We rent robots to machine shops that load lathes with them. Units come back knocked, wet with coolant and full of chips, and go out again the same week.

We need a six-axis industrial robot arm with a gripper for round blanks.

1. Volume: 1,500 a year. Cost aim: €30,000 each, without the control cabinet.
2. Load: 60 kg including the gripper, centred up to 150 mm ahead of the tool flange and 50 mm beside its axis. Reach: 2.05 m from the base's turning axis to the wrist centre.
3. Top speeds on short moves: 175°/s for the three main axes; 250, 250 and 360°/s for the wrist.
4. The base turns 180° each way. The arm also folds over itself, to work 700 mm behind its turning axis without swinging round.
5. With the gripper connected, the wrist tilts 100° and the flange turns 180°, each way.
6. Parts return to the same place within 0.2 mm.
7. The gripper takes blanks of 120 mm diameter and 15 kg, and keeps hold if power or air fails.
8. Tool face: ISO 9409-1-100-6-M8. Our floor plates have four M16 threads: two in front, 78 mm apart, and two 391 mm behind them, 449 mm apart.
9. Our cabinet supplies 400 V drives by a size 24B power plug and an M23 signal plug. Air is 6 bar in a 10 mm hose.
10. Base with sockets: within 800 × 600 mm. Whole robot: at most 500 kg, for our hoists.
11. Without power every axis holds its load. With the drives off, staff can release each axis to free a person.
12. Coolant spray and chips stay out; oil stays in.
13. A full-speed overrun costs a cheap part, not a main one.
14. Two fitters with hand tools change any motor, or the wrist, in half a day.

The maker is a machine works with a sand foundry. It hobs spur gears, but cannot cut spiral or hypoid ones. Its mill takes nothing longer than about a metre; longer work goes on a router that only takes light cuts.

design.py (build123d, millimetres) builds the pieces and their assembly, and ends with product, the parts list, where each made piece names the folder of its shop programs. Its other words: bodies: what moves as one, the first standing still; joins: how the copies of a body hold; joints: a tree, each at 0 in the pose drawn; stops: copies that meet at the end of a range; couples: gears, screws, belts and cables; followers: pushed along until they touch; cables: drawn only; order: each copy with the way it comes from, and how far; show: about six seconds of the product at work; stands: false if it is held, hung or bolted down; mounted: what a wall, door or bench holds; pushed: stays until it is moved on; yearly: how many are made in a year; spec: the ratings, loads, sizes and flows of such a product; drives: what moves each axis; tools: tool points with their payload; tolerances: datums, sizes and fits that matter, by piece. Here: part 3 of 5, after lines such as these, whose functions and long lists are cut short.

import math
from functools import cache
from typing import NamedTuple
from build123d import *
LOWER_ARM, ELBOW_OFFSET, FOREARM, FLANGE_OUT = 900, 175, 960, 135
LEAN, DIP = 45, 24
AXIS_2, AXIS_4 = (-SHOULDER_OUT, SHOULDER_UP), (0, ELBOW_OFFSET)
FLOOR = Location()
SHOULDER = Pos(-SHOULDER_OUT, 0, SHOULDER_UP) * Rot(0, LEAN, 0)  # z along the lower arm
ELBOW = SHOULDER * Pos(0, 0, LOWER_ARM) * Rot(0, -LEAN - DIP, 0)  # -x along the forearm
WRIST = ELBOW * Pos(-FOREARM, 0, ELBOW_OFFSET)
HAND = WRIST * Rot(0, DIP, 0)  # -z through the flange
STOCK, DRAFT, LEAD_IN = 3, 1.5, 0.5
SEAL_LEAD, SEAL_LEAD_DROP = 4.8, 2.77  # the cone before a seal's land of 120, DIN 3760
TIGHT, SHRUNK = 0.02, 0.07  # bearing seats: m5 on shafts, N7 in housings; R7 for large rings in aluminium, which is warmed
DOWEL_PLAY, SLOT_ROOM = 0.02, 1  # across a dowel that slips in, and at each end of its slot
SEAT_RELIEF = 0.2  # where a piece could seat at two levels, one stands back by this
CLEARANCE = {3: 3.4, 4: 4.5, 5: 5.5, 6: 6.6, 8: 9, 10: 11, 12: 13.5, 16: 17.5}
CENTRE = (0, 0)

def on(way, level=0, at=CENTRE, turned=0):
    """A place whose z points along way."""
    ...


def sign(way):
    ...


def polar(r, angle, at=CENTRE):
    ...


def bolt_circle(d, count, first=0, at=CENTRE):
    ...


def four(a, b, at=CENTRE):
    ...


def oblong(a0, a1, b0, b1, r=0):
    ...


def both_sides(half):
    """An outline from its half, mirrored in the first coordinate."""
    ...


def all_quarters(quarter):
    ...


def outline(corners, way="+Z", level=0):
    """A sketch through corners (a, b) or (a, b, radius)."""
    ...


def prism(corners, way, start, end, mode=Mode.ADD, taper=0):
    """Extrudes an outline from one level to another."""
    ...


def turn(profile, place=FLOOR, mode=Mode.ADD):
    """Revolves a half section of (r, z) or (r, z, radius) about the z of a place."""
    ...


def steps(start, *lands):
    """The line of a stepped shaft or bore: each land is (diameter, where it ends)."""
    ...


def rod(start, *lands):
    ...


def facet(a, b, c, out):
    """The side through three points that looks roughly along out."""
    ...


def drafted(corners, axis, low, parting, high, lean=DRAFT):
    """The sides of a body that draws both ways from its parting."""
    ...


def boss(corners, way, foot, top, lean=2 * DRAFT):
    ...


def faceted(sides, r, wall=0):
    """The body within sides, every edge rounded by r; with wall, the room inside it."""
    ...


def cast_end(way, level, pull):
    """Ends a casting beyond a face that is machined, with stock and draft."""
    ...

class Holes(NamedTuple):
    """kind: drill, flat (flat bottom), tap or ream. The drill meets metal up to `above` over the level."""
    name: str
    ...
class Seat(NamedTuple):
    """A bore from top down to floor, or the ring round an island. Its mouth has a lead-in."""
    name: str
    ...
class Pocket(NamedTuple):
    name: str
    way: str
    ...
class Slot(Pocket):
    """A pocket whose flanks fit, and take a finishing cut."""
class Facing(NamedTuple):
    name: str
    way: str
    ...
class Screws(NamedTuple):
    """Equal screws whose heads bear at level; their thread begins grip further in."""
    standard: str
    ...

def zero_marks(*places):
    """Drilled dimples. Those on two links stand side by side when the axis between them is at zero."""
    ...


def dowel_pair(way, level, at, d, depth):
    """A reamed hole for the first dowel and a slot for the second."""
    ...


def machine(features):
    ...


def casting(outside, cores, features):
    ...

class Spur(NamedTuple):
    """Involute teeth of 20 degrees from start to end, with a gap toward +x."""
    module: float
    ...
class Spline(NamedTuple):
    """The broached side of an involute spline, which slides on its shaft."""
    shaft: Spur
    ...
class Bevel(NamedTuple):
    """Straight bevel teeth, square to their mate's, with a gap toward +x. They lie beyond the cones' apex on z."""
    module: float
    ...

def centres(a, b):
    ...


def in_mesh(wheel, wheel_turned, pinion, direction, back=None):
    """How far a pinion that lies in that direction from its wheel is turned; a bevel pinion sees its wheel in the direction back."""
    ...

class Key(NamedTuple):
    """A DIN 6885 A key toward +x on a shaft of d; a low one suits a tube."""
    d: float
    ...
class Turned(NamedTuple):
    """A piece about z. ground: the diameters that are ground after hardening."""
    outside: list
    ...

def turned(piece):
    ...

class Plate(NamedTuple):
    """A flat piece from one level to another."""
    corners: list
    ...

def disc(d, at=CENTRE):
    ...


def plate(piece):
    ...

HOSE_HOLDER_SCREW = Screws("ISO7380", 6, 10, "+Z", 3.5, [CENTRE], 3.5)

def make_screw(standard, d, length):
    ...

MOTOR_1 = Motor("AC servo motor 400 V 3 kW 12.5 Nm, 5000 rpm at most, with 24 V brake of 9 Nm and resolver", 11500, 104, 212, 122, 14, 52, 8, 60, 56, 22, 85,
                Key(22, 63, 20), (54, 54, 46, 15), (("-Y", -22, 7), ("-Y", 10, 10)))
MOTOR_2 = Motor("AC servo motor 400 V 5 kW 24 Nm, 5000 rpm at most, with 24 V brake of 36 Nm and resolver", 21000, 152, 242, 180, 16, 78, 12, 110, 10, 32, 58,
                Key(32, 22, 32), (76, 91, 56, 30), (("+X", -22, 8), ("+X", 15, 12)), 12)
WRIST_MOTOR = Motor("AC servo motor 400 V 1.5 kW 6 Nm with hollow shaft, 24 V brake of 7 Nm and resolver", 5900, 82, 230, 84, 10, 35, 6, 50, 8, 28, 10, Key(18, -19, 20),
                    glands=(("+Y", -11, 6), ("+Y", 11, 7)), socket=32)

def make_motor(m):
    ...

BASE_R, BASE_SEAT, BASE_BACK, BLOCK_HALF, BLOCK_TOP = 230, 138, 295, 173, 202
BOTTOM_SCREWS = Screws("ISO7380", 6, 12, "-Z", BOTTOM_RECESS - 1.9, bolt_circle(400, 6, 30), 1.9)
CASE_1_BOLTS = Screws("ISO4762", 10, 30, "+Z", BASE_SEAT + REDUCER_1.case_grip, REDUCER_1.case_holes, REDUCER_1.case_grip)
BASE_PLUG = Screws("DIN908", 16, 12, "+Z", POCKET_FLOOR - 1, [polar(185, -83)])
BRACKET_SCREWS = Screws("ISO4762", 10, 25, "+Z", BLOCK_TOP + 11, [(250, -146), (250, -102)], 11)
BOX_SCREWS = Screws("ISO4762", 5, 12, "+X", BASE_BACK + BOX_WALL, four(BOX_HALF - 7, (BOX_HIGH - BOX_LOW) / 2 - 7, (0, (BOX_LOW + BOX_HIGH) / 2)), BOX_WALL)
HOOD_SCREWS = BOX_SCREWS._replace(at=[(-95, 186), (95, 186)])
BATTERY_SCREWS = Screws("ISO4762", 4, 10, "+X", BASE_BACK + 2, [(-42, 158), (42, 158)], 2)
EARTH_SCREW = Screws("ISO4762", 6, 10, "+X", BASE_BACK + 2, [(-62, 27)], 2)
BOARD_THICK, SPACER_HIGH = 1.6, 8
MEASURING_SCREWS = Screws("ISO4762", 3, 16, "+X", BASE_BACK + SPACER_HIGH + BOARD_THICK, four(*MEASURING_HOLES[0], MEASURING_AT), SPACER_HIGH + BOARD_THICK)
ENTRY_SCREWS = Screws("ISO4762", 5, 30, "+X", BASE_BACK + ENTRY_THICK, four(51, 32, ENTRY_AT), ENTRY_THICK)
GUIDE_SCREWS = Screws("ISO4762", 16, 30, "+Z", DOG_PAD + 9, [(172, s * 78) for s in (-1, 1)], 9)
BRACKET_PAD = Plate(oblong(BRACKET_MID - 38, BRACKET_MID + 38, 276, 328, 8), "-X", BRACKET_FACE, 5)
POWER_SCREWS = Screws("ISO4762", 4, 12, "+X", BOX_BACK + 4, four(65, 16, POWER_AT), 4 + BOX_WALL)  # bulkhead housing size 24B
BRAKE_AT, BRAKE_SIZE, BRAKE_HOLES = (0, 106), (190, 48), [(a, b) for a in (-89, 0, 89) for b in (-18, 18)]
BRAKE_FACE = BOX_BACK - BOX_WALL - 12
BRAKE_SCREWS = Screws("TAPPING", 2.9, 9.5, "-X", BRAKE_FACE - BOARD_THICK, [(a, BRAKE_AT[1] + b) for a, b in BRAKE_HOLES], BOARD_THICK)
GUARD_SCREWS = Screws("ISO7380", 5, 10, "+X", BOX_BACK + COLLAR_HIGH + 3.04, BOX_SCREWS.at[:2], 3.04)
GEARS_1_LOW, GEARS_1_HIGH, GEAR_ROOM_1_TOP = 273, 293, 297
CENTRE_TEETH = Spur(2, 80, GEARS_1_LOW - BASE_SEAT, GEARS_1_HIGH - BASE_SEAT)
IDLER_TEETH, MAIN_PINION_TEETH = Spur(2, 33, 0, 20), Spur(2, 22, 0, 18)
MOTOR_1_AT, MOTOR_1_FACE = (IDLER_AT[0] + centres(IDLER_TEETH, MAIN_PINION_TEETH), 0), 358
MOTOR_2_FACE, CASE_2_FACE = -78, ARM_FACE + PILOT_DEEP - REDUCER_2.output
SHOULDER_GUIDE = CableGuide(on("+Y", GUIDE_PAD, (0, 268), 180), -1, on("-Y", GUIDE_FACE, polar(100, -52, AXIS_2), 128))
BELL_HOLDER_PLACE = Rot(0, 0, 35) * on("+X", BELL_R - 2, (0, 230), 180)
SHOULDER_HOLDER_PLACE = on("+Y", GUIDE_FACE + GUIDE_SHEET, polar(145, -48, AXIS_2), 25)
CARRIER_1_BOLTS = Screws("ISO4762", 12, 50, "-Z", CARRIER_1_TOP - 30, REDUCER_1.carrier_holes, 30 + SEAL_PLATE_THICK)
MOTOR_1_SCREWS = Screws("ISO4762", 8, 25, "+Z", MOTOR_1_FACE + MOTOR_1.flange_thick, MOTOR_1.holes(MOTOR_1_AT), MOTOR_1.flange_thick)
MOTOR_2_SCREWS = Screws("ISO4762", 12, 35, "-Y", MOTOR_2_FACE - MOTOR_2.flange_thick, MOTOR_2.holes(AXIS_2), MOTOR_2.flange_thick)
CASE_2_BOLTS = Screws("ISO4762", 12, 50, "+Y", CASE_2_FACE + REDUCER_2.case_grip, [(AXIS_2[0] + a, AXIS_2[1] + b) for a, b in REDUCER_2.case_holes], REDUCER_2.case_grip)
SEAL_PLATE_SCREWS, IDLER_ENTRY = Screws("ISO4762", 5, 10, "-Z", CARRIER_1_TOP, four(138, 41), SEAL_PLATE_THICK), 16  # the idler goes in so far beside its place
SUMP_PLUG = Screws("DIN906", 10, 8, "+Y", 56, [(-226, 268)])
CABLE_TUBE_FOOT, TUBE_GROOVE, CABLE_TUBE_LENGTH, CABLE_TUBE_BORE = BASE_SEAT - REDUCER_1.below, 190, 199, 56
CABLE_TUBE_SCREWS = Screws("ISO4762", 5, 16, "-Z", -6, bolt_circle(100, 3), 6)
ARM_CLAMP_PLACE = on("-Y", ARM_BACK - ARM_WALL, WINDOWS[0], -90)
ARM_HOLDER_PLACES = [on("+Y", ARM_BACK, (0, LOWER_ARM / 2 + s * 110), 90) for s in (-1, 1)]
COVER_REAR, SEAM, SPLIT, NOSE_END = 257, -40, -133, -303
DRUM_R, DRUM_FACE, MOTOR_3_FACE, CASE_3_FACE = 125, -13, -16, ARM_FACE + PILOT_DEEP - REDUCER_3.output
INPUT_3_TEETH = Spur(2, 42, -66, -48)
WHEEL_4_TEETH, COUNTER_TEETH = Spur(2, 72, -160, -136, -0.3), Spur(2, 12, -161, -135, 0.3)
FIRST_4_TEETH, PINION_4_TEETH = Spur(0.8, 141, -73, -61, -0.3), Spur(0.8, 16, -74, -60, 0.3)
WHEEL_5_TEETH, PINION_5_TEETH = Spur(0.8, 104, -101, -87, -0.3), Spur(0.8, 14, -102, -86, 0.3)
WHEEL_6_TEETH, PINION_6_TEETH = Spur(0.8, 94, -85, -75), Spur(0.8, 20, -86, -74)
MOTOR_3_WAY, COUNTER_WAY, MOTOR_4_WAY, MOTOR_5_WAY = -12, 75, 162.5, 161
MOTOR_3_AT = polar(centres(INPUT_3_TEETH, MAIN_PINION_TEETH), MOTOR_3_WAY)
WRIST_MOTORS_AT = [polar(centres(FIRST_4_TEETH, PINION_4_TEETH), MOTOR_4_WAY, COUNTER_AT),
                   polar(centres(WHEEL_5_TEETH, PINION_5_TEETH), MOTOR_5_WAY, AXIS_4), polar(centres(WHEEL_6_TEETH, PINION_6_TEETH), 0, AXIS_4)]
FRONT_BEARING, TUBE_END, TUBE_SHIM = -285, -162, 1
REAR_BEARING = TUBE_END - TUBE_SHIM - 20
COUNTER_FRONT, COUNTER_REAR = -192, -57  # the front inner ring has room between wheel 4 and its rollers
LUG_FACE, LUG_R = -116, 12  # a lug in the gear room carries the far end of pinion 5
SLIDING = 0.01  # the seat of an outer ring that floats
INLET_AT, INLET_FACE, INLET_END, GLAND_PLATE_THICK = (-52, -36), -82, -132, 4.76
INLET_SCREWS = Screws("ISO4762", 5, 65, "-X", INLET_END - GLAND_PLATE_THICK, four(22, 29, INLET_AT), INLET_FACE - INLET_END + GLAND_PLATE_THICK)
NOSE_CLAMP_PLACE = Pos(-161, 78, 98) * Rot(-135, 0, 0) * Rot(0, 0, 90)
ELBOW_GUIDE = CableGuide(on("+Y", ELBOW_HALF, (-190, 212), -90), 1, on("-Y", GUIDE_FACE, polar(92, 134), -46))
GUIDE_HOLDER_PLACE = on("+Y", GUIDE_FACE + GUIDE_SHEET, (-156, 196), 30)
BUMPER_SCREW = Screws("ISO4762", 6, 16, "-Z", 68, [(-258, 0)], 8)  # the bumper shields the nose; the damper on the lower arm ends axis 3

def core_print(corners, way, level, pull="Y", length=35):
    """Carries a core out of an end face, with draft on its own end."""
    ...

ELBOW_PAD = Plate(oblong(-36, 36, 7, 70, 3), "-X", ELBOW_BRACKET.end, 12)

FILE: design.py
def make_elbow_pad():
    return plate(ELBOW_PAD)


def make_bracket_pad():
    return plate(BRACKET_PAD)


def make_bumper():
    with BuildPart() as part:
        turn([(3.3, 0), (18, 0), (14, 24, 4), (6, 24), (6, BUMPER_SCREW.grip), (3.3, BUMPER_SCREW.grip)])
    return part.part


SHANK_END = SEAM - WRIST_MOTOR.shaft_length + WRIST_MOTOR.socket
SHANK_KEY = WRIST_MOTOR.key._replace(start=SEAM - WRIST_MOTOR.key.start - WRIST_MOTOR.key.length)


def motor_pinion(teeth, journal=None):
    """Hardened all over. A flat cone leads from the hob's run-out to the shank, which is pressed and keyed into the motor's shaft."""
    shank = SHANK_KEY.d + TIGHT
    ahead = steps(LUG_FACE - 10, (journal, teeth.start)) if journal else []
    return Turned([*ahead, *steps(teeth.start, (teeth.tip, teeth.end), (teeth.neck, teeth.end + 4)), *steps(teeth.end + 14, (shank, SHANK_END))], teeth=teeth, features=[SHANK_KEY.seat()], ground=(shank, journal))


# Every gear of shafts 5 and 6 has a bearing beside it. Wheel 5 runs on needles in a quill of wheel 4, centre gear 5 in the forearm's flange;
# wheel 6 and its mate at the wrist each lie between a bearing in those gears and one in the housing
COUNTER_SHOULDER, WHEEL_5_HUB, INNER_SHAFT_REAR, SHAFT_SHIM = -81, -146, -60, 2
OUTER_SEAT, OUTER_SEAT_LENGTH, SHAFT_SPACER_LENGTH, QUILL_END, QUILL_FLOOR = 24.8, 25, 20, -104, -122
OUTER_SHAFT_REAR, HUB_BORE = WHEEL_5_HUB + OUTER_SEAT_LENGTH, OUTER_SEAT - 0.03
COUNTER_KEY, WHEEL_5_KEY, WHEEL_6_KEY = Key(17, COUNTER_SHOULDER + 2, 20), Key(OUTER_SEAT, FOREARM + OUTER_SHAFT_REAR - 22, 20, True), Key(17, FOREARM + INNER_SHAFT_REAR - 23, 20)
PINION_4, PINION_5, PINION_6 = motor_pinion(PINION_4_TEETH), motor_pinion(PINION_5_TEETH, 9), motor_pinion(PINION_6_TEETH)
WHEEL_4_SCREWS = Screws("ISO4762", 6, 30, "+Z", -144, bolt_circle(68, 14), 18)
WHEEL_4_SPIGOT = TUBE_END - 4 + SEAT_RELIEF  # the wheel seats on the tube, clear of the shaft bearing
WHEEL_4 = Turned(steps(WHEEL_4_SPIGOT, (46.94, TUBE_END), (88, WHEEL_4_TEETH.start), (WHEEL_4_TEETH.tip, WHEEL_4_TEETH.end), (56, QUILL_END)),
                 steps(WHEEL_4_SPIGOT, (39, WHEEL_5_HUB - 2), (43, QUILL_FLOOR), (47 - TIGHT, QUILL_END)),
                 WHEEL_4_TEETH, features=[WHEEL_4_SCREWS.sunk("screw heads", 8), WHEEL_4_SCREWS.through("screws")], ground=(46.94, 47 - TIGHT))
COUNTERSHAFT = Turned(steps(COUNTER_FRONT, (17.01, COUNTER_FRONT + 16), (20, COUNTER_TEETH.start), (COUNTER_TEETH.tip, COUNTER_TEETH.end), (20, COUNTER_TEETH.end + 15), (26, COUNTER_SHOULDER),
                            (17.02, COUNTER_REAR), (15.01, COUNTER_REAR + 10.5)), teeth=COUNTER_TEETH, features=[COUNTER_KEY.seat()], ground=(17.01, 17.02, 15.01))
FIRST_WHEEL_4 = Turned(steps(COUNTER_SHOULDER, (34, FIRST_4_TEETH.start), (FIRST_4_TEETH.tip, FIRST_4_TEETH.end)), steps(COUNTER_SHOULDER, (17, FIRST_4_TEETH.end)), FIRST_4_TEETH, COUNTER_KEY, ground=(17,))
WHEEL_5 = Turned([(18.5, WHEEL_5_HUB), *steps(WHEEL_5_HUB + 3, (40, WHEEL_5_TEETH.start), (WHEEL_5_TEETH.tip, WHEEL_5_TEETH.end))],
                 steps(WHEEL_5_HUB, (HUB_BORE, OUTER_SHAFT_REAR), (21, OUTER_SHAFT_REAR + 1.5), (30, WHEEL_5_TEETH.end - 10), (34.99, WHEEL_5_TEETH.end)),
                 WHEEL_5_TEETH, WHEEL_5_KEY, ground=(40, HUB_BORE, 34.99))
SHAFT_SPACER = Turned(steps(-SHAFT_SPACER_LENGTH, (31, 0)), steps(-SHAFT_SPACER_LENGTH, (25, 0)))  # faced to length at assembly
WHEEL_6 = Turned(steps(WHEEL_6_TEETH.start, (WHEEL_6_TEETH.tip, WHEEL_6_TEETH.end), (30, INNER_SHAFT_REAR)), steps(WHEEL_6_TEETH.start, (16.98, INNER_SHAFT_REAR)), WHEEL_6_TEETH, WHEEL_6_KEY, ground=(16.98,))


def make_pinion_4():
    return turned(PINION_4)


def make_pinion_5():
    return turned(PINION_5)


def make_pinion_6():
    return turned(PINION_6)


def make_wheel_4():
    return turned(WHEEL_4)


def make_countershaft():
    return turned(COUNTERSHAFT)


def make_first_wheel_4():
    return turned(FIRST_WHEEL_4)


def make_wheel_5():
    return turned(WHEEL_5)


def make_wheel_6():
    return turned(WHEEL_6)


def make_shaft_spacer():
    return turned(SHAFT_SPACER)


# ---------------------------------------------------------------- forearm and wrist: origin at the wrist centre, the elbow toward +x
MOUNT, HEAD_R, COVER_END = 182, 87, 121
WRIST_HALF, COVER_FACE, HEAD_BORE, DRUM, SLOT_HALF = 86, 76, 140, 120, 24
TILT_UP, TILT_DOWN = 125, 120
INPUT_TEETH = Spur(1.5, 34, 4, 18)
SHAFT_SIDE, GEAR_FLOOR, INPUT_LENGTH = centres(INPUT_TEETH, INPUT_TEETH), 130, 42
SIDE_SHAFTS = [(-SHAFT_SIDE, 0), (SHAFT_SIDE, 0)]
OUTER_FRONT, INNER_SHAFT_FRONT, PINION_NEEDLES, END_JOURNAL = 240, 110, 73, 10
CENTRE_5_HUB, HUB_SEAL = OUTER_FRONT - SHAFT_SPACER_LENGTH, MOUNT + 20
OUTER_SHAFT_FRONT = CENTRE_5_HUB - OUTER_SEAT_LENGTH
FLANGE_STEP, MARK_5 = 200, 35  # where the forearm's flange ends; how far the zero marks of axes 5 and 6 lie from axis 6
MOUNT_SCREWS = Screws("ISO4762", 10, 50, "+X", MOUNT + 32, both_sides([(57, 46), (55, -57)]), 32)
MOUNT_DOWELS = [(0, 58), (0, -66)]
RETAINER_SCREWS = Screws("ISO4762", 5, 12, "+X", GEAR_FLOOR + 3.04, four(23, 30), 3.04)
WRIST_GEAR_ROOM = all_quarters([(79.5, 21, 14), (36, 43, 14)])
HEAD_HOLDER_PLACES = [on("-X", 2 - HEAD_R, (y, 0), -90) for y in (54, -54)]
COVER_HOLES = [(106, 10), (106, -22)]
COVER_HOLDER_PLACE = on("+Y", WRIST_HALF + 3, COVER_HOLES[0])
WRIST_PLUG = Screws("DIN906", 10, 8, "+Z", 0, [Pos(152, -s * (WRIST_HALF - 12), -72) * Rot(s * 135, 0, 0) for s in (1, -1)])  # to drain and to fill


def wrist_skin(inset=0):
    """The outside that wrist housing and forearm share."""
    plan = [(0, -WRIST_HALF), (243, -WRIST_HALF), (243, WRIST_HALF), (0, WRIST_HALF)]
    sides = drafted(plan, "Z", -200, 0, 200) + facet((0, 0, 85), (MOUNT, 0, 73), (0, 9, 85), "+Z") + facet((0, 0, -88), (MOUNT, 0, -84), (0, 9, -88), "-Z")
    for s in (-1, 1):
        y = s * WRIST_HALF
        sides += facet((0, y, 68), (MOUNT, y, 58), (0, y - s * 18, 85), "+Z") + facet((0, y, -56), (MOUNT, y, -63), (0, y - s * 32, -88), "-Z")
    return faceted(sides, 9, inset)


@cache
def forearm_outside():
    collar, along = FOREARM + NOSE_END - 1.5, on("+X")
    with BuildPart() as part:
        add(wrist_skin())
        cast_end("+X", FLANGE_STEP - 2 * STOCK, "Z")
        add(wrist_skin(2))
        cast_end("-X", MOUNT, "Z")
        flare = [(61, -78, 14), (79, -59, 14), (82, 0, 0), (79, 51, 14), (65, 65, 14)]
        neck = [(20, -48, 40), (47, -20, 40), (49, 0, 0), (47, 20, 40), (20, 48, 40)]
        waist = [tuple(0.4 * u + 0.6 * v for u, v in zip(a, b)) for a, b in zip(flare, neck)]
        loft([outline(both_sides(half), "+X", x) for x, half in ((236, flare), (262, waist), (290, neck))])
        turn([(0, 250), (51, 250), (51, 300), (60, collar - 58, 30), (82, collar - 36, 10), (86, collar - 2), (86, collar + 2), (63, collar + 7), (63, collar + 22), (53, collar + 25),
              (53, collar + 49), (43, collar + 59), (43, FOREARM + TUBE_END + 2.5), (0, FOREARM + TUBE_END + 8)], along)
    return part.part


@cache
def forearm_cores():
    with BuildPart() as part:
        turn([(0, 138), (20, 140), (20, OUTER_FRONT + 18, 3), (31, OUTER_FRONT + 18, 3), (35, 201, 4), (55, 201, 6), (55, 245, 20), (45, 280, 20), (45, 300),
              (54, 600, 20), (68, 626, 6), (68, 642, 6), (42, 646, 8), (40, 690, 20), (29, 720), (29, 765, 5), (20, 772), (20, 840), (0, 842)], on("+X"))
    return part.part


def from_elbow(seat):
    """A seat on the tube that is measured from axis 3."""
    return seat._replace(floor=FOREARM + seat.floor, top=FOREARM + seat.top, mouth=seat.mouth and FOREARM + seat.mouth)


FOREARM_CUTS = [
    Facing("wrist face", "-X", MOUNT), Seat("hub bearing", "-X", MOUNT + 12, MOUNT, CENTRE, 62 - TIGHT, MOUNT), Seat("hub seal", "-X", HUB_SEAL, MOUNT + 12, CENTRE, 52, MOUNT + 12),
    Seat("way for the shaft bearing", "-X", OUTER_FRONT, HUB_SEAL, CENTRE, 49), Seat("front shaft bearing", "-X", OUTER_FRONT + 12, OUTER_FRONT, CENTRE, 47 - TIGHT, OUTER_FRONT),
    Holes("dowels", "-X", MOUNT, MOUNT_DOWELS, 8, 12, "ream"),
    Holes("wrist screws", "-X", MOUNT, MOUNT_SCREWS.at, CLEARANCE[10], MOUNT_SCREWS.grip + 1), Facing("tube end", "+X", FOREARM + TUBE_END),
    *map(from_elbow, [Seat("rear journal", "+X", REAR_BEARING - 5, TUBE_END, CENTRE, 124, TUBE_END, 80 + TIGHT),
                      Seat("front journal", "+X", FRONT_BEARING, FRONT_BEARING + 40, CENTRE, 144, None, 100 + TIGHT),
                      Seat("bearing shoulder", "+X", FRONT_BEARING - 1.5, FRONT_BEARING, CENTRE, 154, None, 110),
                      Seat("seal land and collar", "+X", NOSE_END - 1.5, FRONT_BEARING - 1.5, CENTRE, 180, FRONT_BEARING - 1.5, 120, SEAL_LEAD, 30),
                      Seat("rear shaft bearing", "+X", TUBE_END - 16, TUBE_END, CENTRE, 47 - TIGHT, TUBE_END)]),
    WHEEL_4_SCREWS.tapped("wheel screws")._replace(way="+X", level=FOREARM + TUBE_END), Holes("screw heads", "+X", MOUNT_SCREWS.level - 0.7, MOUNT_SCREWS.at, 22, 0, above=62),
    zero_marks(on("+Y", 85.3, (FOREARM + NOSE_END - 9, 0)))]


def make_forearm_tube():
    return casting(forearm_outside(), forearm_cores(), FOREARM_CUTS)


@cache
def wrist_housing_outside():
    with BuildPart() as part:
        add(wrist_skin())
        cast_end("+X", MOUNT, "Z")
        turn([(0, -COVER_FACE - 6), (81, -COVER_FACE - STOCK), (HEAD_R, 22 - COVER_FACE, 60), (HEAD_R, COVER_FACE - 22, 60), (81, COVER_FACE + STOCK), (0, COVER_FACE + 6)], on("+Y"))
        for way, r in (("-Z", 30), ("+Z", 38)):  # room for the flange at full tilt
            turn([(0, 0), (r, 0, 40), (r + 36, 32), (0, 32)], on(way, sign(way) * 59, (118, 0)), Mode.SUBTRACT)
    return part.part


@cache
def wrist_housing_cores():
    reach, clear = 112, 24
    upper, lower = (polar(reach + 20, a, polar(clear, a + s * 90)) for s, a in ((-1, 180 - TILT_UP), (1, TILT_DOWN - 180)))
    with BuildPart() as part:
        prism([(clear + 5, 0), upper, (6 - reach, reach), (-reach, 0), (6 - reach, -reach), lower], "+Y", -SLOT_HALF, SLOT_HALF)
        prism([(-98, -96, 95), (100, -96), (100, 94), (-98, 94, 95)], "+Y", -SLOT_HALF, SLOT_HALF, Mode.INTERSECT)
        prism(oblong(0, 90, -42, 42, 14), "+Y", 4 - SLOT_HALF, SLOT_HALF - 4)
        for s in (-1, 1):  # oil pockets
            for z in (-38, 38):
                prism(oblong(20, 108, z - 12, z + 12, 8), "+Y", s * 36, s * 56)
        room = both_sides([(30, -38), (55, -22), (56, 0), (55, 22), (30, 38)])
        prism([(*p, 8) for p in room], "+X", GEAR_FLOOR + STOCK, MOUNT + 10)
        core_print([(1.01 * a, 1.01 * b) for a, b in room], "+X", MOUNT + 1, "Z")
        turn([(0, -112), (HEAD_BORE / 2 - STOCK, -110), (HEAD_BORE / 2 - STOCK, 110), (0, 112)], on("+Y"))
    return part.part


def wrist_cover_screws(side):
    way = "+Y" if side > 0 else "-Y"
    return (Screws("ISO4762", 6, 16, way, side * (COVER_FACE + 5), [(104, 38), (106, -42)], 5),
            Screws("ISO4762", 4, 12, way, side * (COVER_FACE + 4), [(68, 49), (82, -27), *(polar(75.5, a) for a in (100, 160, 235))], 4))


WRIST_CUTS = [
    Facing("mounting face", "+X", MOUNT), Pocket("gear room", "+X", GEAR_FLOOR, MOUNT, WRIST_GEAR_ROOM),
    *(f for at in SIDE_SHAFTS for f in (Seat("pinion bearing", "+X", GEAR_FLOOR - 17.5, GEAR_FLOOR, at, 40 - TIGHT, GEAR_FLOOR), Holes("pinion way", "+X", GEAR_FLOOR - 17.5, [at], 32, 50, "flat"),
                                        Seat("needle bearing", "+X", PINION_NEEDLES, GEAR_FLOOR - 17.5, at, 37 - 2 * TIGHT, GEAR_FLOOR - 17.5, angle=30))),
    Pocket("room for the centre gear", "+X", INNER_SHAFT_FRONT - SHAFT_SHIM, GEAR_FLOOR, disc(35)),
    Seat("end bearing", "+X", INNER_SHAFT_FRONT - END_JOURNAL - 2, INNER_SHAFT_FRONT - SHAFT_SHIM, CENTRE, 30 + SLIDING, INNER_SHAFT_FRONT - SHAFT_SHIM), RETAINER_SCREWS.tapped("retainer screws"),
    MOUNT_SCREWS.tapped("wrist screws"), *dowel_pair("+X", MOUNT, MOUNT_DOWELS, 8, 12),
    *(f for way in ("-Y", "+Y") for s in [sign(way)] for f in (
        Pocket("cover face", way, s * COVER_FACE, s * (WRIST_HALF + 1), oblong(-110, COVER_END, -110, 110, 10)),
        Seat("seal and cover bore", way, s * (SLOT_HALF + 2), s * COVER_FACE, CENTRE, HEAD_BORE, s * COVER_FACE, lead=2.5),
        *(screws.tapped("cover screws") for screws in wrist_cover_screws(s)))),
    Holes("hose holder seat", "+Z", 0, HEAD_HOLDER_PLACES, 26, 0, "flat", 7), HOSE_HOLDER_SCREW.tapped("hose holder screw")._replace(at=HEAD_HOLDER_PLACES),
    WRIST_PLUG.through("oil way")._replace(d=6, depth=48, above=2), WRIST_PLUG.tapped("oil plug", 2),
    Holes("accessory holes", "+Z", 0, [Pos(97, -71, -74.7) * Rot(135, 0, 0)], 6, 5, "tap", 2),
    Holes("accessory holes", "-Y", 1 - WRIST_HALF, [(175, 42), (176, 26)], 4, 4, "tap", 1.5), zero_marks(Rot(0, MARK_5, 0) * on("-X", -HEAD_R, (SLOT_HALF + 5, 0)))]


def make_wrist_housing():
    return casting(wrist_housing_outside(), wrist_housing_cores(), WRIST_CUTS)


COVER_BACK, SPIGOT_END, TRUNNION_BEARING, CAP_FACE, COVER_TOP = 68, 70, 74, 97, 103
CAP_SCREWS = Screws("ISO4762", 4, 10, "+Z", CAP_FACE + 2, bolt_circle(63.4, 4, 20), 2)
CAP_PLUG = Screws("DIN906", 10, 8, "+Z", COVER_TOP, [(0, 8)])
SHIM = 0.5
CAP_FOOT = TRUNNION_BEARING + 17 + SHIM
WRIST_CAP = Turned(steps(CAP_FOOT, (54.93, CAP_FACE - 3.2), (51.8, CAP_FACE), (73.6, CAP_SCREWS.level - 0.5), (69, COVER_TOP)), features=[
    Holes("relief", "-Z", CAP_FOOT, [CENTRE], 44, 1.5, "flat"), CAP_SCREWS.sunk("screw heads", 4), CAP_SCREWS.through("screws"), CAP_PLUG.tapped("oil level plug")._replace(depth=12)])


@cache
def wrist_cover_outside(side):
    way = "+Y" if side > 0 else "-Y"
    with BuildPart() as part:
        turn([(0, COVER_BACK), (80.5, COVER_BACK), (80, 82, 2), (73, 84, 2), (70, 90, 5), (50, 93, 6), (44, COVER_TOP, 3), (0, COVER_TOP)], on(way))
        add(Rot(0, 10, 0) * faceted(boss(oblong(-8, 8, -90, -61), way, side * (WRIST_HALF - 1), side * COVER_TOP, -8), 2), mode=Mode.SUBTRACT)  # notch
        add(faceted(boss([(10, -58), (COVER_END - 10, -57), (COVER_END, -46), (COVER_END, 60), (10, 68)], way, side * 56, side * WRIST_HALF, 2), 4))
        prism(oblong(92, COVER_END - 2, -35, 24, 13), way, side * (WRIST_HALF - 3), side * (WRIST_HALF + 3), taper=20)  # oval pad
        split(bisect_by=Plane(on(way, side * COVER_BACK)))
    return part.part


def wrist_cover_cuts(side):
    out, inward = ("+Y", "-Y")[::side]
    return [Facing("spigot end", inward, side * SPIGOT_END), Seat("joint face", inward, side * COVER_FACE, side * SPIGOT_END, CENTRE, 280, side * SPIGOT_END, HEAD_BORE - 0.06),
            Seat("room for the face gear", inward, side * TRUNNION_BEARING, side * SPIGOT_END, CENTRE, 133), Seat("room for screw heads", inward, side * (TRUNNION_BEARING + 6), side * TRUNNION_BEARING, CENTRE, 92, None, 63),
            Seat("bearing", inward, side * (COVER_TOP + 1), side * TRUNNION_BEARING, CENTRE, 55 - TIGHT, side * TRUNNION_BEARING),
            Seat("cap recess", out, side * CAP_FACE, side * (COVER_TOP + 1), CENTRE, 74), Seat("lead for the O-ring", out, side * (CAP_FACE - 2), side * CAP_FACE, CENTRE, 55.02, side * CAP_FACE),
            CAP_SCREWS.tapped("cap screws")._replace(way=out, level=side * CAP_FACE, at=[(a, -side * b) for a, b in CAP_SCREWS.at]),
            Holes("accessory holes", out, side * (WRIST_HALF + 3), COVER_HOLES, 6, 8, "tap"),
            *(f for screws in wrist_cover_screws(side) for f in (screws.sunk("screw heads", 12), screws.through("screws")))]


def make_left_wrist_cover():
    return casting(wrist_cover_outside(-1), None, wrist_cover_cuts(-1))


def make_right_wrist_cover():
    return casting(wrist_cover_outside(1), None, wrist_cover_cuts(1))


# The mitre gears (1250 MPa at 125 Nm) pass the torque of axis 6 on to that set: more than 210 Nm of both together is for short times only
FACE_5_TEETH = Bevel(2.5, 54, 10, 23, -0.3, SHAFT_SIDE, 25, -0.1)
FACE_6_TEETH = FACE_5_TEETH._replace(width=14)
BEVEL_5_TEETH, BEVEL_6_TEETH = (t._replace(teeth=t.mate, mate=t.teeth, shift=-t.shift, apex=0, thicker=-t.thicker) for t in (FACE_5_TEETH, FACE_6_TEETH))
MITRE_TEETH = Bevel(3, 22, 22, 19)
FACE_WEB, FACE_BACK, MITRE_FRONT, MITRE_BACK = 64, 72.5, 21, 35.5
CROSS_BEARING, TILT_HUB, FRONT_FLANGE_BEARING, REAR_FLANGE_BEARING = 39.5, 52.5, -36, 39
HUB_FACE = TILT_HUB - SEAT_RELIEF  # the cross bearing stands proud, so that the cross ring clamps its split outer ring
CROSS_SPIGOT, SLEEVE_END, DRUM_HALF, BORE_MOUTH = 37, REAR_FLANGE_BEARING + 12, 32, 54.5
TILT_ROOM_BACK, CORE_GAP = 36.5, 2.5  # what moves keeps this gap from a cored wall


def ground_bar(start, *lands):
    """The line of a ground shaft; a taper leads on to each land."""
    line = [(r, z + (-1 if k % 2 else 1)) for k, (r, z) in enumerate(steps(start, *lands))]
    return [(line[0][0] - 0.15, start), *line, (line[-1][0] - 0.15, lands[-1][1])]


def end_thread(way, level, d=6):
    return Holes("end screw", way, level, [CENTRE], d, 2 * d + 3, "tap")

def toe(teeth):
    """How far from axis 5 the teeth of a face gear and its pinion begin."""
    return teeth.module * max(teeth.teeth, teeth.mate) / 2 - teeth.width


def face_rim(t):
    return [t.corner(t.tip, t.width), t.corner(t.tip), t.corner(t.root), *steps(FACE_BACK - 4, (130, FACE_BACK), (37, TRUNNION_BEARING))]


def pinion_shaft(t):
    """The teeth run out into the raceway of the needle bearing, with no neck."""
    tip, rear = 14.8, GEAR_FLOOR + INPUT_LENGTH - 0.3
    head = [(round(toe(t) * math.tan(t.tip), 2), toe(t)), *steps(round(tip / math.tan(t.tip), 1), (2 * tip, PINION_NEEDLES - 2))]
    return Turned([*head, *steps(PINION_NEEDLES - 1, (30, PINION_NEEDLES + 22), (24, GEAR_FLOOR - 17.5 - SHIM), (17.01, rear))], teeth=t, features=[INPUT_KEY.seat(), end_thread("+Z", rear)], ground=(30, 17.01))


MITRE_BLANK = [(round(MITRE_FRONT * math.tan(MITRE_TEETH.tip), 2), MITRE_FRONT), MITRE_TEETH.corner(MITRE_TEETH.tip), (30.4, MITRE_BACK)]
INPUT_KEY, INNER_KEY, CENTRE_KEY = Key(17, GEAR_FLOOR + 8, 28), Key(17, INNER_SHAFT_FRONT + 6, 28), WHEEL_5_KEY._replace(start=OUTER_SHAFT_FRONT + 1.5)
FLANGE_SPLINE = Spur(0.8, 28, 35, SLEEVE_END - SHIM)
FACE_GEAR_SCREWS = Screws("ISO4762", 6, 20, "+Z", FACE_BACK, bolt_circle(75, 10), FACE_BACK - FACE_WEB)
MITRE_SCREWS = Screws("ISO4762", 8, 20, "-Z", MITRE_FRONT + 6, bolt_circle(23, 3), CROSS_SPIGOT - MITRE_FRONT - 6)
MITRE_PINS, MITRE_PIN_POSITION = bolt_circle(28, 3, 60), 0.02  # they share the torque, so their holes lie true to the spigot
RING_SCREWS = Screws("ISO4762", 4, 12, "+Z", TILT_HUB + 4.76, bolt_circle(92, 8, 22.5), 4.76)
FACE_GEAR_5 = Turned(face_rim(FACE_5_TEETH), steps(face_rim(FACE_5_TEETH)[0][1], (2 * toe(FACE_5_TEETH), FACE_WEB), (30.04, TRUNNION_BEARING)), FACE_5_TEETH,
                     features=[FACE_GEAR_SCREWS.through("screws")], ground=(30.04,))
# A crossed roller bearing joins face gear 6 stiffly to the tilt housing: the two are one beam on the trunnion bearings.
# The cap shims set the mesh of axis 5, the cross shims that of face gear 6 and the cross mitre, the flange shim that of the mitre gear,
# the pinion shims that of the pinions. The flange's end washer is screwed down solid on the preload shim, which sets its bearings
FACE_GEAR_6 = Turned([*steps(CROSS_SPIGOT, (49.99, TILT_HUB + SHIM), (58, face_rim(FACE_6_TEETH)[0][1])), *face_rim(FACE_6_TEETH), *steps(TRUNNION_BEARING, (30.012, TRUNNION_BEARING + 17))], teeth=FACE_6_TEETH, features=[
    Seat("web", "-Z", FACE_WEB, face_rim(FACE_6_TEETH)[0][1], CENTRE, 2 * toe(FACE_6_TEETH), None, 58), MITRE_SCREWS.tapped("mitre screws"), Holes("mitre pins", "-Z", CROSS_SPIGOT, MITRE_PINS, 8, 11, "ream"),
    Holes("ways to the ring screws", "-Z", FACE_WEB, RING_SCREWS.at, 8, FACE_BACK - FACE_WEB + 1)], ground=(49.99, 30.012))
CROSS_MITRE = Turned([*MITRE_BLANK, *steps(MITRE_BACK, (58, CROSS_BEARING - SHIM))], teeth=MITRE_TEETH, features=[
    Holes("centring recess", "+Z", CROSS_BEARING - SHIM, [CENTRE], 50, 2.5, "flat"), MITRE_SCREWS.sunk("screw heads", 6, 14), MITRE_SCREWS.through("screws"),
    Holes("pins H7", "+Z", CROSS_SPIGOT, MITRE_PINS, 8 + DOWEL_PLAY, 9.5)], ground=(50,))
MITRE_GEAR_BACK = TILT_ROOM_BACK - CORE_GAP
MITRE_GEAR = Turned([*MITRE_BLANK[:2], (31.9, MITRE_GEAR_BACK), *steps(MITRE_GEAR_BACK, (35, REAR_FLANGE_BEARING - SHIM), (30.012, SLEEVE_END - 0.3))],
                    steps(MITRE_FRONT, (25, FLANGE_SPLINE.start), (21.1, SLEEVE_END - 0.3)), MITRE_TEETH, Spline(FLANGE_SPLINE), ground=(30.012, 25))  # the sleeve stays soft
FLANGE_END_SCREW = Screws("ISO7380", 8, 20, "+Z", SLEEVE_END + 5, [CENTRE], 5)
FLANGE_END_WASHER = Turned(steps(SLEEVE_END, (35, FLANGE_END_SCREW.level)), steps(SLEEVE_END, (CLEARANCE[8], FLANGE_END_SCREW.level)))
CROSS_RING = Plate(disc(104), "+Z", TILT_HUB, RING_SCREWS.grip, [RING_SCREWS.through("screws"), Holes("hub", "+Z", RING_SCREWS.level, [CENTRE], 72, 6, "flat")])
PINION_SHAFT, SHORT_PINION_SHAFT = pinion_shaft(BEVEL_5_TEETH), pinion_shaft(BEVEL_6_TEETH)
INPUT_GEAR = Turned(steps(0, (25, 1), (29, INPUT_TEETH.start), (INPUT_TEETH.tip, INPUT_TEETH.end), (29, INPUT_LENGTH - 1), (25, INPUT_LENGTH)),
                    steps(0, (16.98, INPUT_LENGTH)), INPUT_TEETH, INPUT_KEY, ground=(16.98,))
CENTRE_5_TEETH = INPUT_TEETH._replace(start=154, end=168)
# Lip seals in and round the hubs of centre gear 5 and wheel 5 keep the oil of wrist and elbow out of the forearm; both keyways end on the dry side
CENTRE_GEAR_5 = Turned([*steps(CENTRE_5_TEETH.start, (INPUT_TEETH.tip, CENTRE_5_TEETH.end), (45, MOUNT), (40.012, MOUNT + 12)), *steps(MOUNT + 13, (38, CENTRE_5_HUB - 3)), (17.5, CENTRE_5_HUB)],
                       steps(CENTRE_5_TEETH.start, (34.99, CENTRE_5_TEETH.start + 10), (30, OUTER_SHAFT_FRONT - 1.5), (21, OUTER_SHAFT_FRONT), (HUB_BORE, CENTRE_5_HUB)),
                       CENTRE_5_TEETH, CENTRE_KEY, ground=(40.012, 38, 34.99, HUB_BORE))
OUTER_SHAFT = Turned(ground_bar(OUTER_SHAFT_FRONT, (OUTER_SEAT, OUTER_FRONT - 1), (25.01, OUTER_FRONT + 13), (24.6, FOREARM + TUBE_END - 17), (25.01, FOREARM + TUBE_END - 3), (OUTER_SEAT, FOREARM + OUTER_SHAFT_REAR)),
                     features=[Holes("bore of the tube", "-Z", OUTER_SHAFT_FRONT, [CENTRE], 18.4, FOREARM, "flat"), CENTRE_KEY.seat(), WHEEL_5_KEY.seat()])
INNER_SHAFT = Turned(ground_bar(INNER_SHAFT_FRONT - END_JOURNAL, (17.01, OUTER_SHAFT_FRONT + 2), (16.6, FOREARM + OUTER_SHAFT_REAR - 2), (17.01, FOREARM + INNER_SHAFT_REAR + END_JOURNAL)),
                     features=[INNER_KEY.seat(), WHEEL_6_KEY.seat()])
RETAINER = Plate(all_quarters([(77, 19, 12), (34, 40, 12)]), "+X", GEAR_FLOOR, RETAINER_SCREWS.grip,
                 [RETAINER_SCREWS.through("screws"), Holes("shafts", "+X", RETAINER_SCREWS.level, [*SIDE_SHAFTS, CENTRE], 34, 4, "flat")])
DRUM_LINE = [(DRUM / 2 - SEAL_LEAD_DROP, -DRUM_HALF - SEAL_LEAD), *steps(-DRUM_HALF, (DRUM, DRUM_HALF)), (DRUM / 2 - SEAL_LEAD_DROP, DRUM_HALF + SEAL_LEAD)]
# The tilt housing turns about its z; the flange lies toward +x
TILT_HOUSING = Turned([*steps(-TRUNNION_BEARING - 17, (30 + TIGHT, -FACE_WEB), (2 * toe(FACE_5_TEETH) - 2, DRUM_LINE[0][1])), *DRUM_LINE, *steps(DRUM_LINE[-1][1], (2 * toe(FACE_6_TEETH) - 2, HUB_FACE))], features=[
    Holes("way for the mitre gears", "+Z", HUB_FACE, [CENTRE], 72, HUB_FACE - 24, "flat"), Seat("cross bearing", "+Z", CROSS_BEARING, HUB_FACE, CENTRE, 80.01, HUB_FACE),
    FACE_GEAR_SCREWS._replace(way="-Z", level=-FACE_BACK).tapped("face gear screws"), RING_SCREWS.tapped("ring screws")._replace(level=HUB_FACE),
    *(f for way, floor in (("+X", -FRONT_FLANGE_BEARING), ("-X", -REAR_FLANGE_BEARING)) for top in [sign(way) * (DRUM / 2 + 0.5)] for f in (
        Holes("way for the flange", way, top, [CENTRE], 42.5, 32, "flat"), Seat("flange bearing", way, floor, top, CENTRE, 47 - TIGHT, top, lead=abs(top) - BORE_MOUTH, angle=30))),
    zero_marks(*(Rot(0, 0, MARK_5) * on("+X", DRUM / 2, (0, z)) for z in (0, SLOT_HALF - 5)))], ground=(30 + TIGHT, DRUM))
FLANGE_THICK, FLANGE_HOLES, FLANGE_DOWEL = 14, bolt_circle(100, 6, 30), polar(50, 0)  # ISO 9409-1-100-6-M8
TOOL_FLANGE = Turned([*steps(-FLANGE_OUT, (125, FLANGE_THICK - FLANGE_OUT), (70, 18 - FLANGE_OUT)), (22.5, 18 - FLANGE_OUT, 8), (22.5, -62), *steps(
    -62, (35, FRONT_FLANGE_BEARING - 12), (30.012, FRONT_FLANGE_BEARING + 1), (28, MITRE_FRONT - SHIM), (24.99, MITRE_FRONT + 3), (FLANGE_SPLINE.neck, FLANGE_SPLINE.start), (FLANGE_SPLINE.tip, FLANGE_SPLINE.end))],
    teeth=FLANGE_SPLINE, features=[
    Holes("centring recess H7", "-Z", -FLANGE_OUT, [CENTRE], 63, 6, "flat"), Holes("tool screws", "-Z", -FLANGE_OUT, FLANGE_HOLES, 8, FLANGE_THICK + 3, "tap"),
    Holes("tool dowel H7", "-Z", -FLANGE_OUT, [FLANGE_DOWEL], 8, 9, "ream"), end_thread("+Z", FLANGE_SPLINE.end, 8), zero_marks(on("-X", -22.5, (0, -67)))], ground=(35, 30.012))


def make_face_gear_5():
    return turned(FACE_GEAR_5)


def make_face_gear_6():
    return turned(FACE_GEAR_6)


def make_cross_mitre():
    return turned(CROSS_MITRE)


def make_cross_ring():
    return plate(CROSS_RING)


def make_mitre_gear():
    return turned(MITRE_GEAR)


def make_pinion_shaft():
    return turned(PINION_SHAFT)


def make_short_pinion_shaft():
    return turned(SHORT_PINION_SHAFT)


def make_input_gear():
    return turned(INPUT_GEAR)


def make_centre_gear_5():
    return turned(CENTRE_GEAR_5)


def make_outer_shaft():
    return turned(OUTER_SHAFT)


def make_inner_shaft():
    return turned(INNER_SHAFT)


def make_retainer():
    return plate(RETAINER)


def make_wrist_cap():
    return turned(WRIST_CAP)


def tilt_room():
    with BuildPart() as part:
        prism([(-38, -38, 37), (38, -38, 37), (38, 32, 8), (-38, 32, 8)], "+X", -TILT_ROOM_BACK, 32)
    return part.part


def make_tilt_housing():
    with BuildPart() as part:
        add(turned(TILT_HOUSING))
        add(tilt_room(), mode=Mode.SUBTRACT)
    return part.part


def make_tool_flange():
    return turned(TOOL_FLANGE)


def make_flange_end_washer():
    return turned(FLANGE_END_WASHER)


def make_sealing_cap():
    with BuildPart() as part:
        turn([(21.5, 0), (23.5, 0), (23.5, 4), (14, 11.5), (0, 11.5), (0, 10), (13.5, 10), (21.5, 3.6)])
    return part.part


HOSE_CLIP_AT, HOSE_HIGH, TOOL_LINE = 288, 18.5, 23


def make_hose_clip():
    with BuildPart() as part:
        turn(oblong(51, 51.7, 0, 12))
        prism(oblong(-24, 6, -63, -51.2, 3), "+Z", -1, 13)
    return part.part


def make_hose_holder():
    with BuildPart() as part:
        turn(rod(0, (19, 8)))
        turn([(0, -11), (14, -11, 1), (14, 11, 1), (0, 11)], on("+X", 0, (0, HOSE_HIGH)))
        machine([Holes("hose", "+X", 12, [(0, HOSE_HIGH)], TOOL_LINE, 24, "flat"), Holes("screw", "+Z", 33, [CENTRE], CLEARANCE[6], 34), HOSE_HOLDER_SCREW.sunk("head", 30)])
    return part.part


# ---------------------------------------------------------------- gripper: z up to the wrist centre
PLATE_THICK, POST_LENGTH, COMPENSATOR_HIGH, GRIPPER_HIGH, GRIPPER_R = 20, 30, 55, 55, 62
POSTS, UNIT_HOLES, JAW_ANGLES = four(46, 54), four(28, 22), (60, 180, 300)
ADAPTER_LOW = -FLANGE_OUT - PLATE_THICK
MIDDLE_TOP = ADAPTER_LOW - POST_LENGTH
COMPENSATOR_TOP = MIDDLE_TOP - PLATE_THICK
CARRIER_TOP = COMPENSATOR_TOP - COMPENSATOR_HIGH
GRIPPER_TOP = CARRIER_TOP - 16
JAW_FACE, JAW_STROKE = GRIPPER_TOP - GRIPPER_HIGH - 12, 10
VALVES_AT = (-122, -10)
TOOL_SCREWS = Screws("ISO4762", 8, 25, "-Z", -FLANGE_OUT - 11, FLANGE_HOLES, 11)
POST_SCREWS = Screws("ISO4762", 8, 70, "-Z", COMPENSATOR_TOP + 9, POSTS, 2 * PLATE_THICK + POST_LENGTH - 9)
UPPER_UNIT_SCREWS = Screws("ISO4762", 8, 25, "+Z", COMPENSATOR_TOP + 11, UNIT_HOLES, 11)
LOWER_UNIT_SCREWS = Screws("ISO4762", 8, 20, "-Z", CARRIER_TOP - 7, UNIT_HOLES, 7)
GRIPPER_SCREWS = Screws("ISO4762", 8, 60, "-Z", GRIPPER_TOP - 46, bolt_circle(92, 3), 46)
VALVE_SCREWS = Screws("ISO4762", 6, 25, "-Z", GRIPPER_TOP, [(VALVES_AT[0], VALVES_AT[1] + s * 20) for s in (-1, 1)], 16)
FINGER_SCREWS = Screws("ISO4762", 6, 25, "-Z", JAW_FACE - 16, [(38, 0), (52, 0)], 16)
# The inserts' teeth run across the blank's axis and stand proud of the finger, so that only they touch the blank; a shoulder at each end bears the pull, and the screws leave the line of contact free
INSERT_LOW, INSERT_HIGH, INSERT_FACE, FINGER_FACE, INSERT_BACK, INSERT_PLAY = JAW_FACE - 72, JAW_FACE - 28, 64, 64.5, 72, 0.05
INSERT_SCREWS = Screws("ISO4762", 4, 10, "-X", INSERT_FACE + 4.5, [(7.5, INSERT_LOW + 34), (-7.5, INSERT_LOW + 10)], 3.5)
ADAPTER_PLATE = Plate(oblong(-75, 75, -70, 70, 14), "-Z", -FLANGE_OUT, PLATE_THICK, [
    TOOL_SCREWS.sunk("screw heads", 9), TOOL_SCREWS.through("flange screws"), Holes("posts", "-Z", ADAPTER_LOW, POSTS, CLEARANCE[8], PLATE_THICK + 1),
    Holes("dowel", "+Z", -FLANGE_OUT, [FLANGE_DOWEL], 8, 11, "ream")])
MIDDLE_PLATE = Plate(oblong(-62, 62, -68, 68, 8), "+Z", COMPENSATOR_TOP, PLATE_THICK, [
    UPPER_UNIT_SCREWS.sunk("screw heads", 9), UPPER_UNIT_SCREWS.through("unit screws"), POST_SCREWS.sunk("post screw heads", 9), POST_SCREWS.through("posts")._replace(depth=12)])
GRIPPER_PLATE = Plate([(60, -40, 16), (60, 40, 16), (-34, 54, 16), (-64, 22, 12), (-150, 22, 6), (-150, -42, 6), (-58, -42, 12), (-34, -54, 16)], "-Z", CARRIER_TOP, 16, [
    LOWER_UNIT_SCREWS.sunk("screw heads", 9), LOWER_UNIT_SCREWS.through("unit screws"), GRIPPER_SCREWS.tapped("gripper screws")._replace(depth=19), VALVE_SCREWS.through("valve screws")])
POST = Turned(steps(0, (24, POST_LENGTH)), steps(0, (9, POST_LENGTH)))
FINGER = Plate([(30, JAW_FACE), (86, JAW_FACE), (86, JAW_FACE - 72), (80, JAW_FACE - 80), (FINGER_FACE, JAW_FACE - 80), (FINGER_FACE, JAW_FACE - 16, 7), (30, JAW_FACE - 16)],
               "+Y", -13, 26, [FINGER_SCREWS.through("screws")._replace(way="+Z", level=JAW_FACE),
                               Slot("insert seat", "-X", INSERT_BACK, INSERT_FACE - 1, oblong(-14, 14, INSERT_LOW, INSERT_HIGH)), INSERT_SCREWS.tapped("insert screws")])
GRIP_INSERT = Plate([(INSERT_BACK, INSERT_HIGH - INSERT_PLAY), (INSERT_BACK, INSERT_LOW + INSERT_PLAY), (FINGER_FACE, INSERT_LOW + INSERT_PLAY),
                     *(p for k in range(21) for p in ((INSERT_FACE, INSERT_LOW + 2 * k + 1), (INSERT_FACE + 1, INSERT_LOW + 2 * k + 2))),
                     (INSERT_FACE, INSERT_LOW + 43), (FINGER_FACE, INSERT_HIGH - INSERT_PLAY)],
                    "+Y", -13, 26, [INSERT_SCREWS.sunk("screw heads", 6), INSERT_SCREWS.through("screws")])


def make_adapter_plate():
    return plate(ADAPTER_PLATE)


def make_middle_plate():
    return plate(MIDDLE_PLATE)


def make_gripper_plate():
    return plate(GRIPPER_PLATE)


def make_post():
    return turned(POST)


def make_finger():
    return plate(FINGER)


def make_grip_insert():
    return plate(GRIP_INSERT)


def bought_threads(screws):
    return screws.tapped("screws")._replace(kind="flat")


def make_compensator():
    with BuildPart() as part:
        prism(oblong(-58, 58, -44, 44, 6), "+Z", COMPENSATOR_TOP, COMPENSATOR_TOP - 38)
        prism(oblong(-50, 50, -40, 40, 10), "+Z", COMPENSATOR_TOP - 38, CARRIER_TOP)
        machine(map(bought_threads, (UPPER_UNIT_SCREWS, LOWER_UNIT_SCREWS)))
    return part.part


def jaw_section(play=0):
    low = GRIPPER_TOP - GRIPPER_HIGH
    return both_sides([(9 + play, low - 1), (9 + play, low + 8 - play), (14 + play, low + 8 - play), (14 + play, low + 18 + play)])


def make_gripper():
    with BuildPart() as part:
        turn(Turned(steps(GRIPPER_TOP - GRIPPER_HIGH, (2 * GRIPPER_R, GRIPPER_TOP - 22), (2 * GRIPPER_R - 10, GRIPPER_TOP))).section())
        guide = Solid.extrude(outline(jaw_section(0.04), "+X", 28 - JAW_STROKE), (28 + JAW_STROKE, 0, 0))
        add([Rot(0, 0, a) * guide for a in JAW_ANGLES], mode=Mode.SUBTRACT)
        machine([GRIPPER_SCREWS.through("screws"), GRIPPER_SCREWS.sunk("heads", 9)])
    return part.part


def make_jaw():
    with BuildPart() as part:
        prism(jaw_section(), "+X", 28, 56)
        prism(oblong(28, 78, -15, 15, 2), "+Z", JAW_FACE, GRIPPER_TOP - GRIPPER_HIGH - 0.5)
        machine([bought_threads(FINGER_SCREWS)])
    return part.part


def make_valve_block():
    with BuildPart() as part:
        prism([(*p, 3) for p in four(27, 32, VALVES_AT)], "+Z", CARRIER_TOP, CARRIER_TOP + 30)
        for k in (-1, 0, 1):
            prism([(*p, 2) for p in four(25, 9.5, (VALVES_AT[0], VALVES_AT[1] + 20 * k))], "+Z", CARRIER_TOP + 30, CARRIER_TOP + 66)
        machine([bought_threads(VALVE_SCREWS)])
    return part.part


# ---------------------------------------------------------------- where the drives stand
FACE_5_TURN, FACE_6_TURN = -162, 90  # the teeth of shafts 5 and 6 then line up, and the wrist slides on
PINION_5_TURN, PINION_6_TURN = in_mesh(FACE_5_TEETH, FACE_5_TURN, BEVEL_5_TEETH, DIP, 180), in_mesh(FACE_6_TEETH, FACE_6_TURN, BEVEL_6_TEETH, -DIP, 0)
SHAFT_5_TURN, SHAFT_6_TURN = in_mesh(INPUT_TEETH, PINION_5_TURN, INPUT_TEETH, 0), in_mesh(INPUT_TEETH, PINION_6_TURN, INPUT_TEETH, 180)
COUNTER_TURN = in_mesh(WHEEL_4_TEETH, 0, COUNTER_TEETH, COUNTER_WAY)
MOTOR_PINION_TURNS = [in_mesh(FIRST_4_TEETH, COUNTER_TURN, PINION_4_TEETH, MOTOR_4_WAY), in_mesh(WHEEL_5_TEETH, SHAFT_5_TURN, PINION_5_TEETH, MOTOR_5_WAY),
                      in_mesh(WHEEL_6_TEETH, SHAFT_6_TURN, PINION_6_TEETH, 0)]
MOTOR_PINION_PLACES = [ELBOW * on("+X", 0, at, a) for at, a in zip(WRIST_MOTORS_AT, MOTOR_PINION_TURNS)]
IDLER_TURN = in_mesh(CENTRE_TEETH, 0, IDLER_TEETH, 0)
PINION_1_TURN, PINION_3_TURN = in_mesh(IDLER_TEETH, IDLER_TURN, MAIN_PINION_TEETH, 0), in_mesh(INPUT_3_TEETH, 0, MAIN_PINION_TEETH, -MOTOR_3_WAY)
MAIN_PINION_PLACES = [on("+Z", GEARS_1_LOW, MOTOR_1_AT, PINION_1_TURN), ELBOW * on("-Y", CASE_3_FACE + INPUT_3_TEETH.end, MOTOR_3_AT, -PINION_3_TURN)]
WRIST_ROTOR_PLACES = [ELBOW * on("-X", SEAM, at, -a) for at, a in zip(WRIST_MOTORS_AT, MOTOR_PINION_TURNS)]

REDUCER_1_PLACE, REDUCER_2_PLACE, REDUCER_3_PLACE = on("+Z", BASE_SEAT), on("+Y", CASE_2_FACE, AXIS_2), ELBOW * on("+Y", CASE_3_FACE)
MOTOR_1_PLACE = on("-Z", MOTOR_1_FACE, MOTOR_1_AT, 180)
MOTOR_2_PLACE, MOTOR_3_PLACE = on("+Y", MOTOR_2_FACE, AXIS_2), ELBOW * on("+Y", MOTOR_3_FACE, MOTOR_3_AT)
WRIST_MOTOR_PLACES = [ELBOW * on("-X", SEAM, at, a) for at, a in zip(WRIST_MOTORS_AT, (-90, 0, 0))]
TILT_PLACE, FACE_5_PLACE = HAND * on("+Y", turned=FACE_6_TURN), HAND * on("-Y", turned=FACE_5_TURN)
BRAKE_BOARD_PLACE = on("+X", BRAKE_FACE - BOARD_THICK, BRAKE_AT)
CAP_PLACES = [WRIST * on(way) for way in ("-Y", "+Y")]
JAW_PLACES = [HAND * Rot(0, 0, a) for a in JAW_ANGLES]
GROMMET_PLACE = ELBOW * on("-X", INLET_SCREWS.level, INLET_AT, -90)
LID_THICK = 4.76


def lid_screws(m):
    a, b, _, c = m.head
    return Screws("ISO7380", 4, 12, "-Z", -m.length - LID_THICK, [*four(a - c - 6, b - 9), (8 - a, 0), (a - 8, b - c - 14), (a - 8, 14 + c - b)], LID_THICK)


def motor_lid(m):
    return Plate(m.head_outline(), "-Z", -m.length, LID_THICK, [lid_screws(m).through("screws")])


def make_motor_with_head(m):
    with BuildPart() as part:
        add(make_motor(m))
        for across in (-34, 34):  # the screws of the plugs' plate
            add(Pos(0, 0, m.head[2] / 2 - 7) * m.gland(m.glands[0][0], across) * make_screw("ISO4762", 4, 6))
        machine([bought_threads(lid_screws(m))])
    return part.part


def make_motor_1_lid():
    return plate(motor_lid(MOTOR_1))


def make_motor_2_lid():
    return plate(motor_lid(MOTOR_2))


# ---------------------------------------------------------------- screws, bearings and other standard parts: the body and place of each copy
def screwed(screws, *frames):
    return screws, [(body, frame * place) for body, frame in frames for place in screws.places()]


BASE, FRAME, ARM, HOUSING, TUBE, TOOL = ("base", FLOOR), ("frame", FLOOR), ("lower arm", SHOULDER), ("elbow", ELBOW), ("forearm", WRIST), ("tool", HAND)
JAWS = [(f"jaw {k}", place) for k, place in enumerate(JAW_PLACES, 1)]
CAPS = [("forearm", place) for place in CAP_PLACES]
TWIN_CLAMPS = [("frame", SHOULDER_GUIDE.clamp), ("elbow", ELBOW * NOSE_CLAMP_PLACE), ("lower arm", SHOULDER * ARM_CLAMP_PLACE), ("elbow", ELBOW * ELBOW_GUIDE.clamp)]
HOSE_HOLDERS = [*(("forearm", WRIST * place) for place in (*HEAD_HOLDER_PLACES, COVER_HOLDER_PLACE)), ("elbow", ELBOW * GUIDE_HOLDER_PLACE),
                *(("lower arm", SHOULDER * place) for place in ARM_HOLDER_PLACES), ("frame", SHOULDER_HOLDER_PLACE), ("frame", BELL_HOLDER_PLACE)]
END_WASHER = 2.5
PINION_SHAFTS = ["Pinion shaft-1", "Short pinion shaft-1"]
SHAFT_ENDS = [(f"pinion shaft {k}", WRIST * on("+X", GEAR_FLOOR + INPUT_LENGTH, at)) for k, at in zip((5, 6), SIDE_SHAFTS)]
END_JOURNALS = [WRIST * on("-X", INNER_SHAFT_FRONT), WRIST * on("+X", FOREARM + INNER_SHAFT_REAR)]
SCREWS = {
    "Bottom plate screw": screwed(BOTTOM_SCREWS, BASE), "Case bolt 1": screwed(CASE_1_BOLTS, BASE), "Base plug": screwed(BASE_PLUG, BASE),
    "Rear bracket screw": screwed(BRACKET_SCREWS, BASE), "Box screw": screwed(BOX_SCREWS._replace(at=BOX_SCREWS.at[2:]), BASE), "Hood screw": screwed(HOOD_SCREWS, BASE),
    "Battery screw": screwed(BATTERY_SCREWS, BASE), "Measurement board screw": screwed(MEASURING_SCREWS, BASE),
    "Brake board screw": screwed(BRAKE_SCREWS, BASE), "Socket screw": screwed(POWER_SCREWS, BASE), "Earth screw": screwed(EARTH_SCREW, BASE),
    "Entry plate screw": screwed(ENTRY_SCREWS, BASE), "Guard screw": screwed(GUARD_SCREWS, BASE), "Guide screw": screwed(GUIDE_SCREWS, BASE), "Seal plate screw": screwed(SEAL_PLATE_SCREWS, FRAME), "Sump plug": screwed(SUMP_PLUG, FRAME),

    "Carrier bolt 1": screwed(CARRIER_1_BOLTS, FRAME), "Cable tube screw": screwed(CABLE_TUBE_SCREWS, ("frame", on("+Z", CABLE_TUBE_FOOT))),
    "Motor 1 screw": screwed(MOTOR_1_SCREWS, FRAME), "Motor 2 screw": screwed(MOTOR_2_SCREWS, FRAME), "Case bolt 2": screwed(CASE_2_BOLTS, FRAME),
    "Motor 1 lid screw": screwed(lid_screws(MOTOR_1), ("frame", MOTOR_1_PLACE)), "Motor 2 lid screw": screwed(lid_screws(MOTOR_2), ("frame", MOTOR_2_PLACE)),
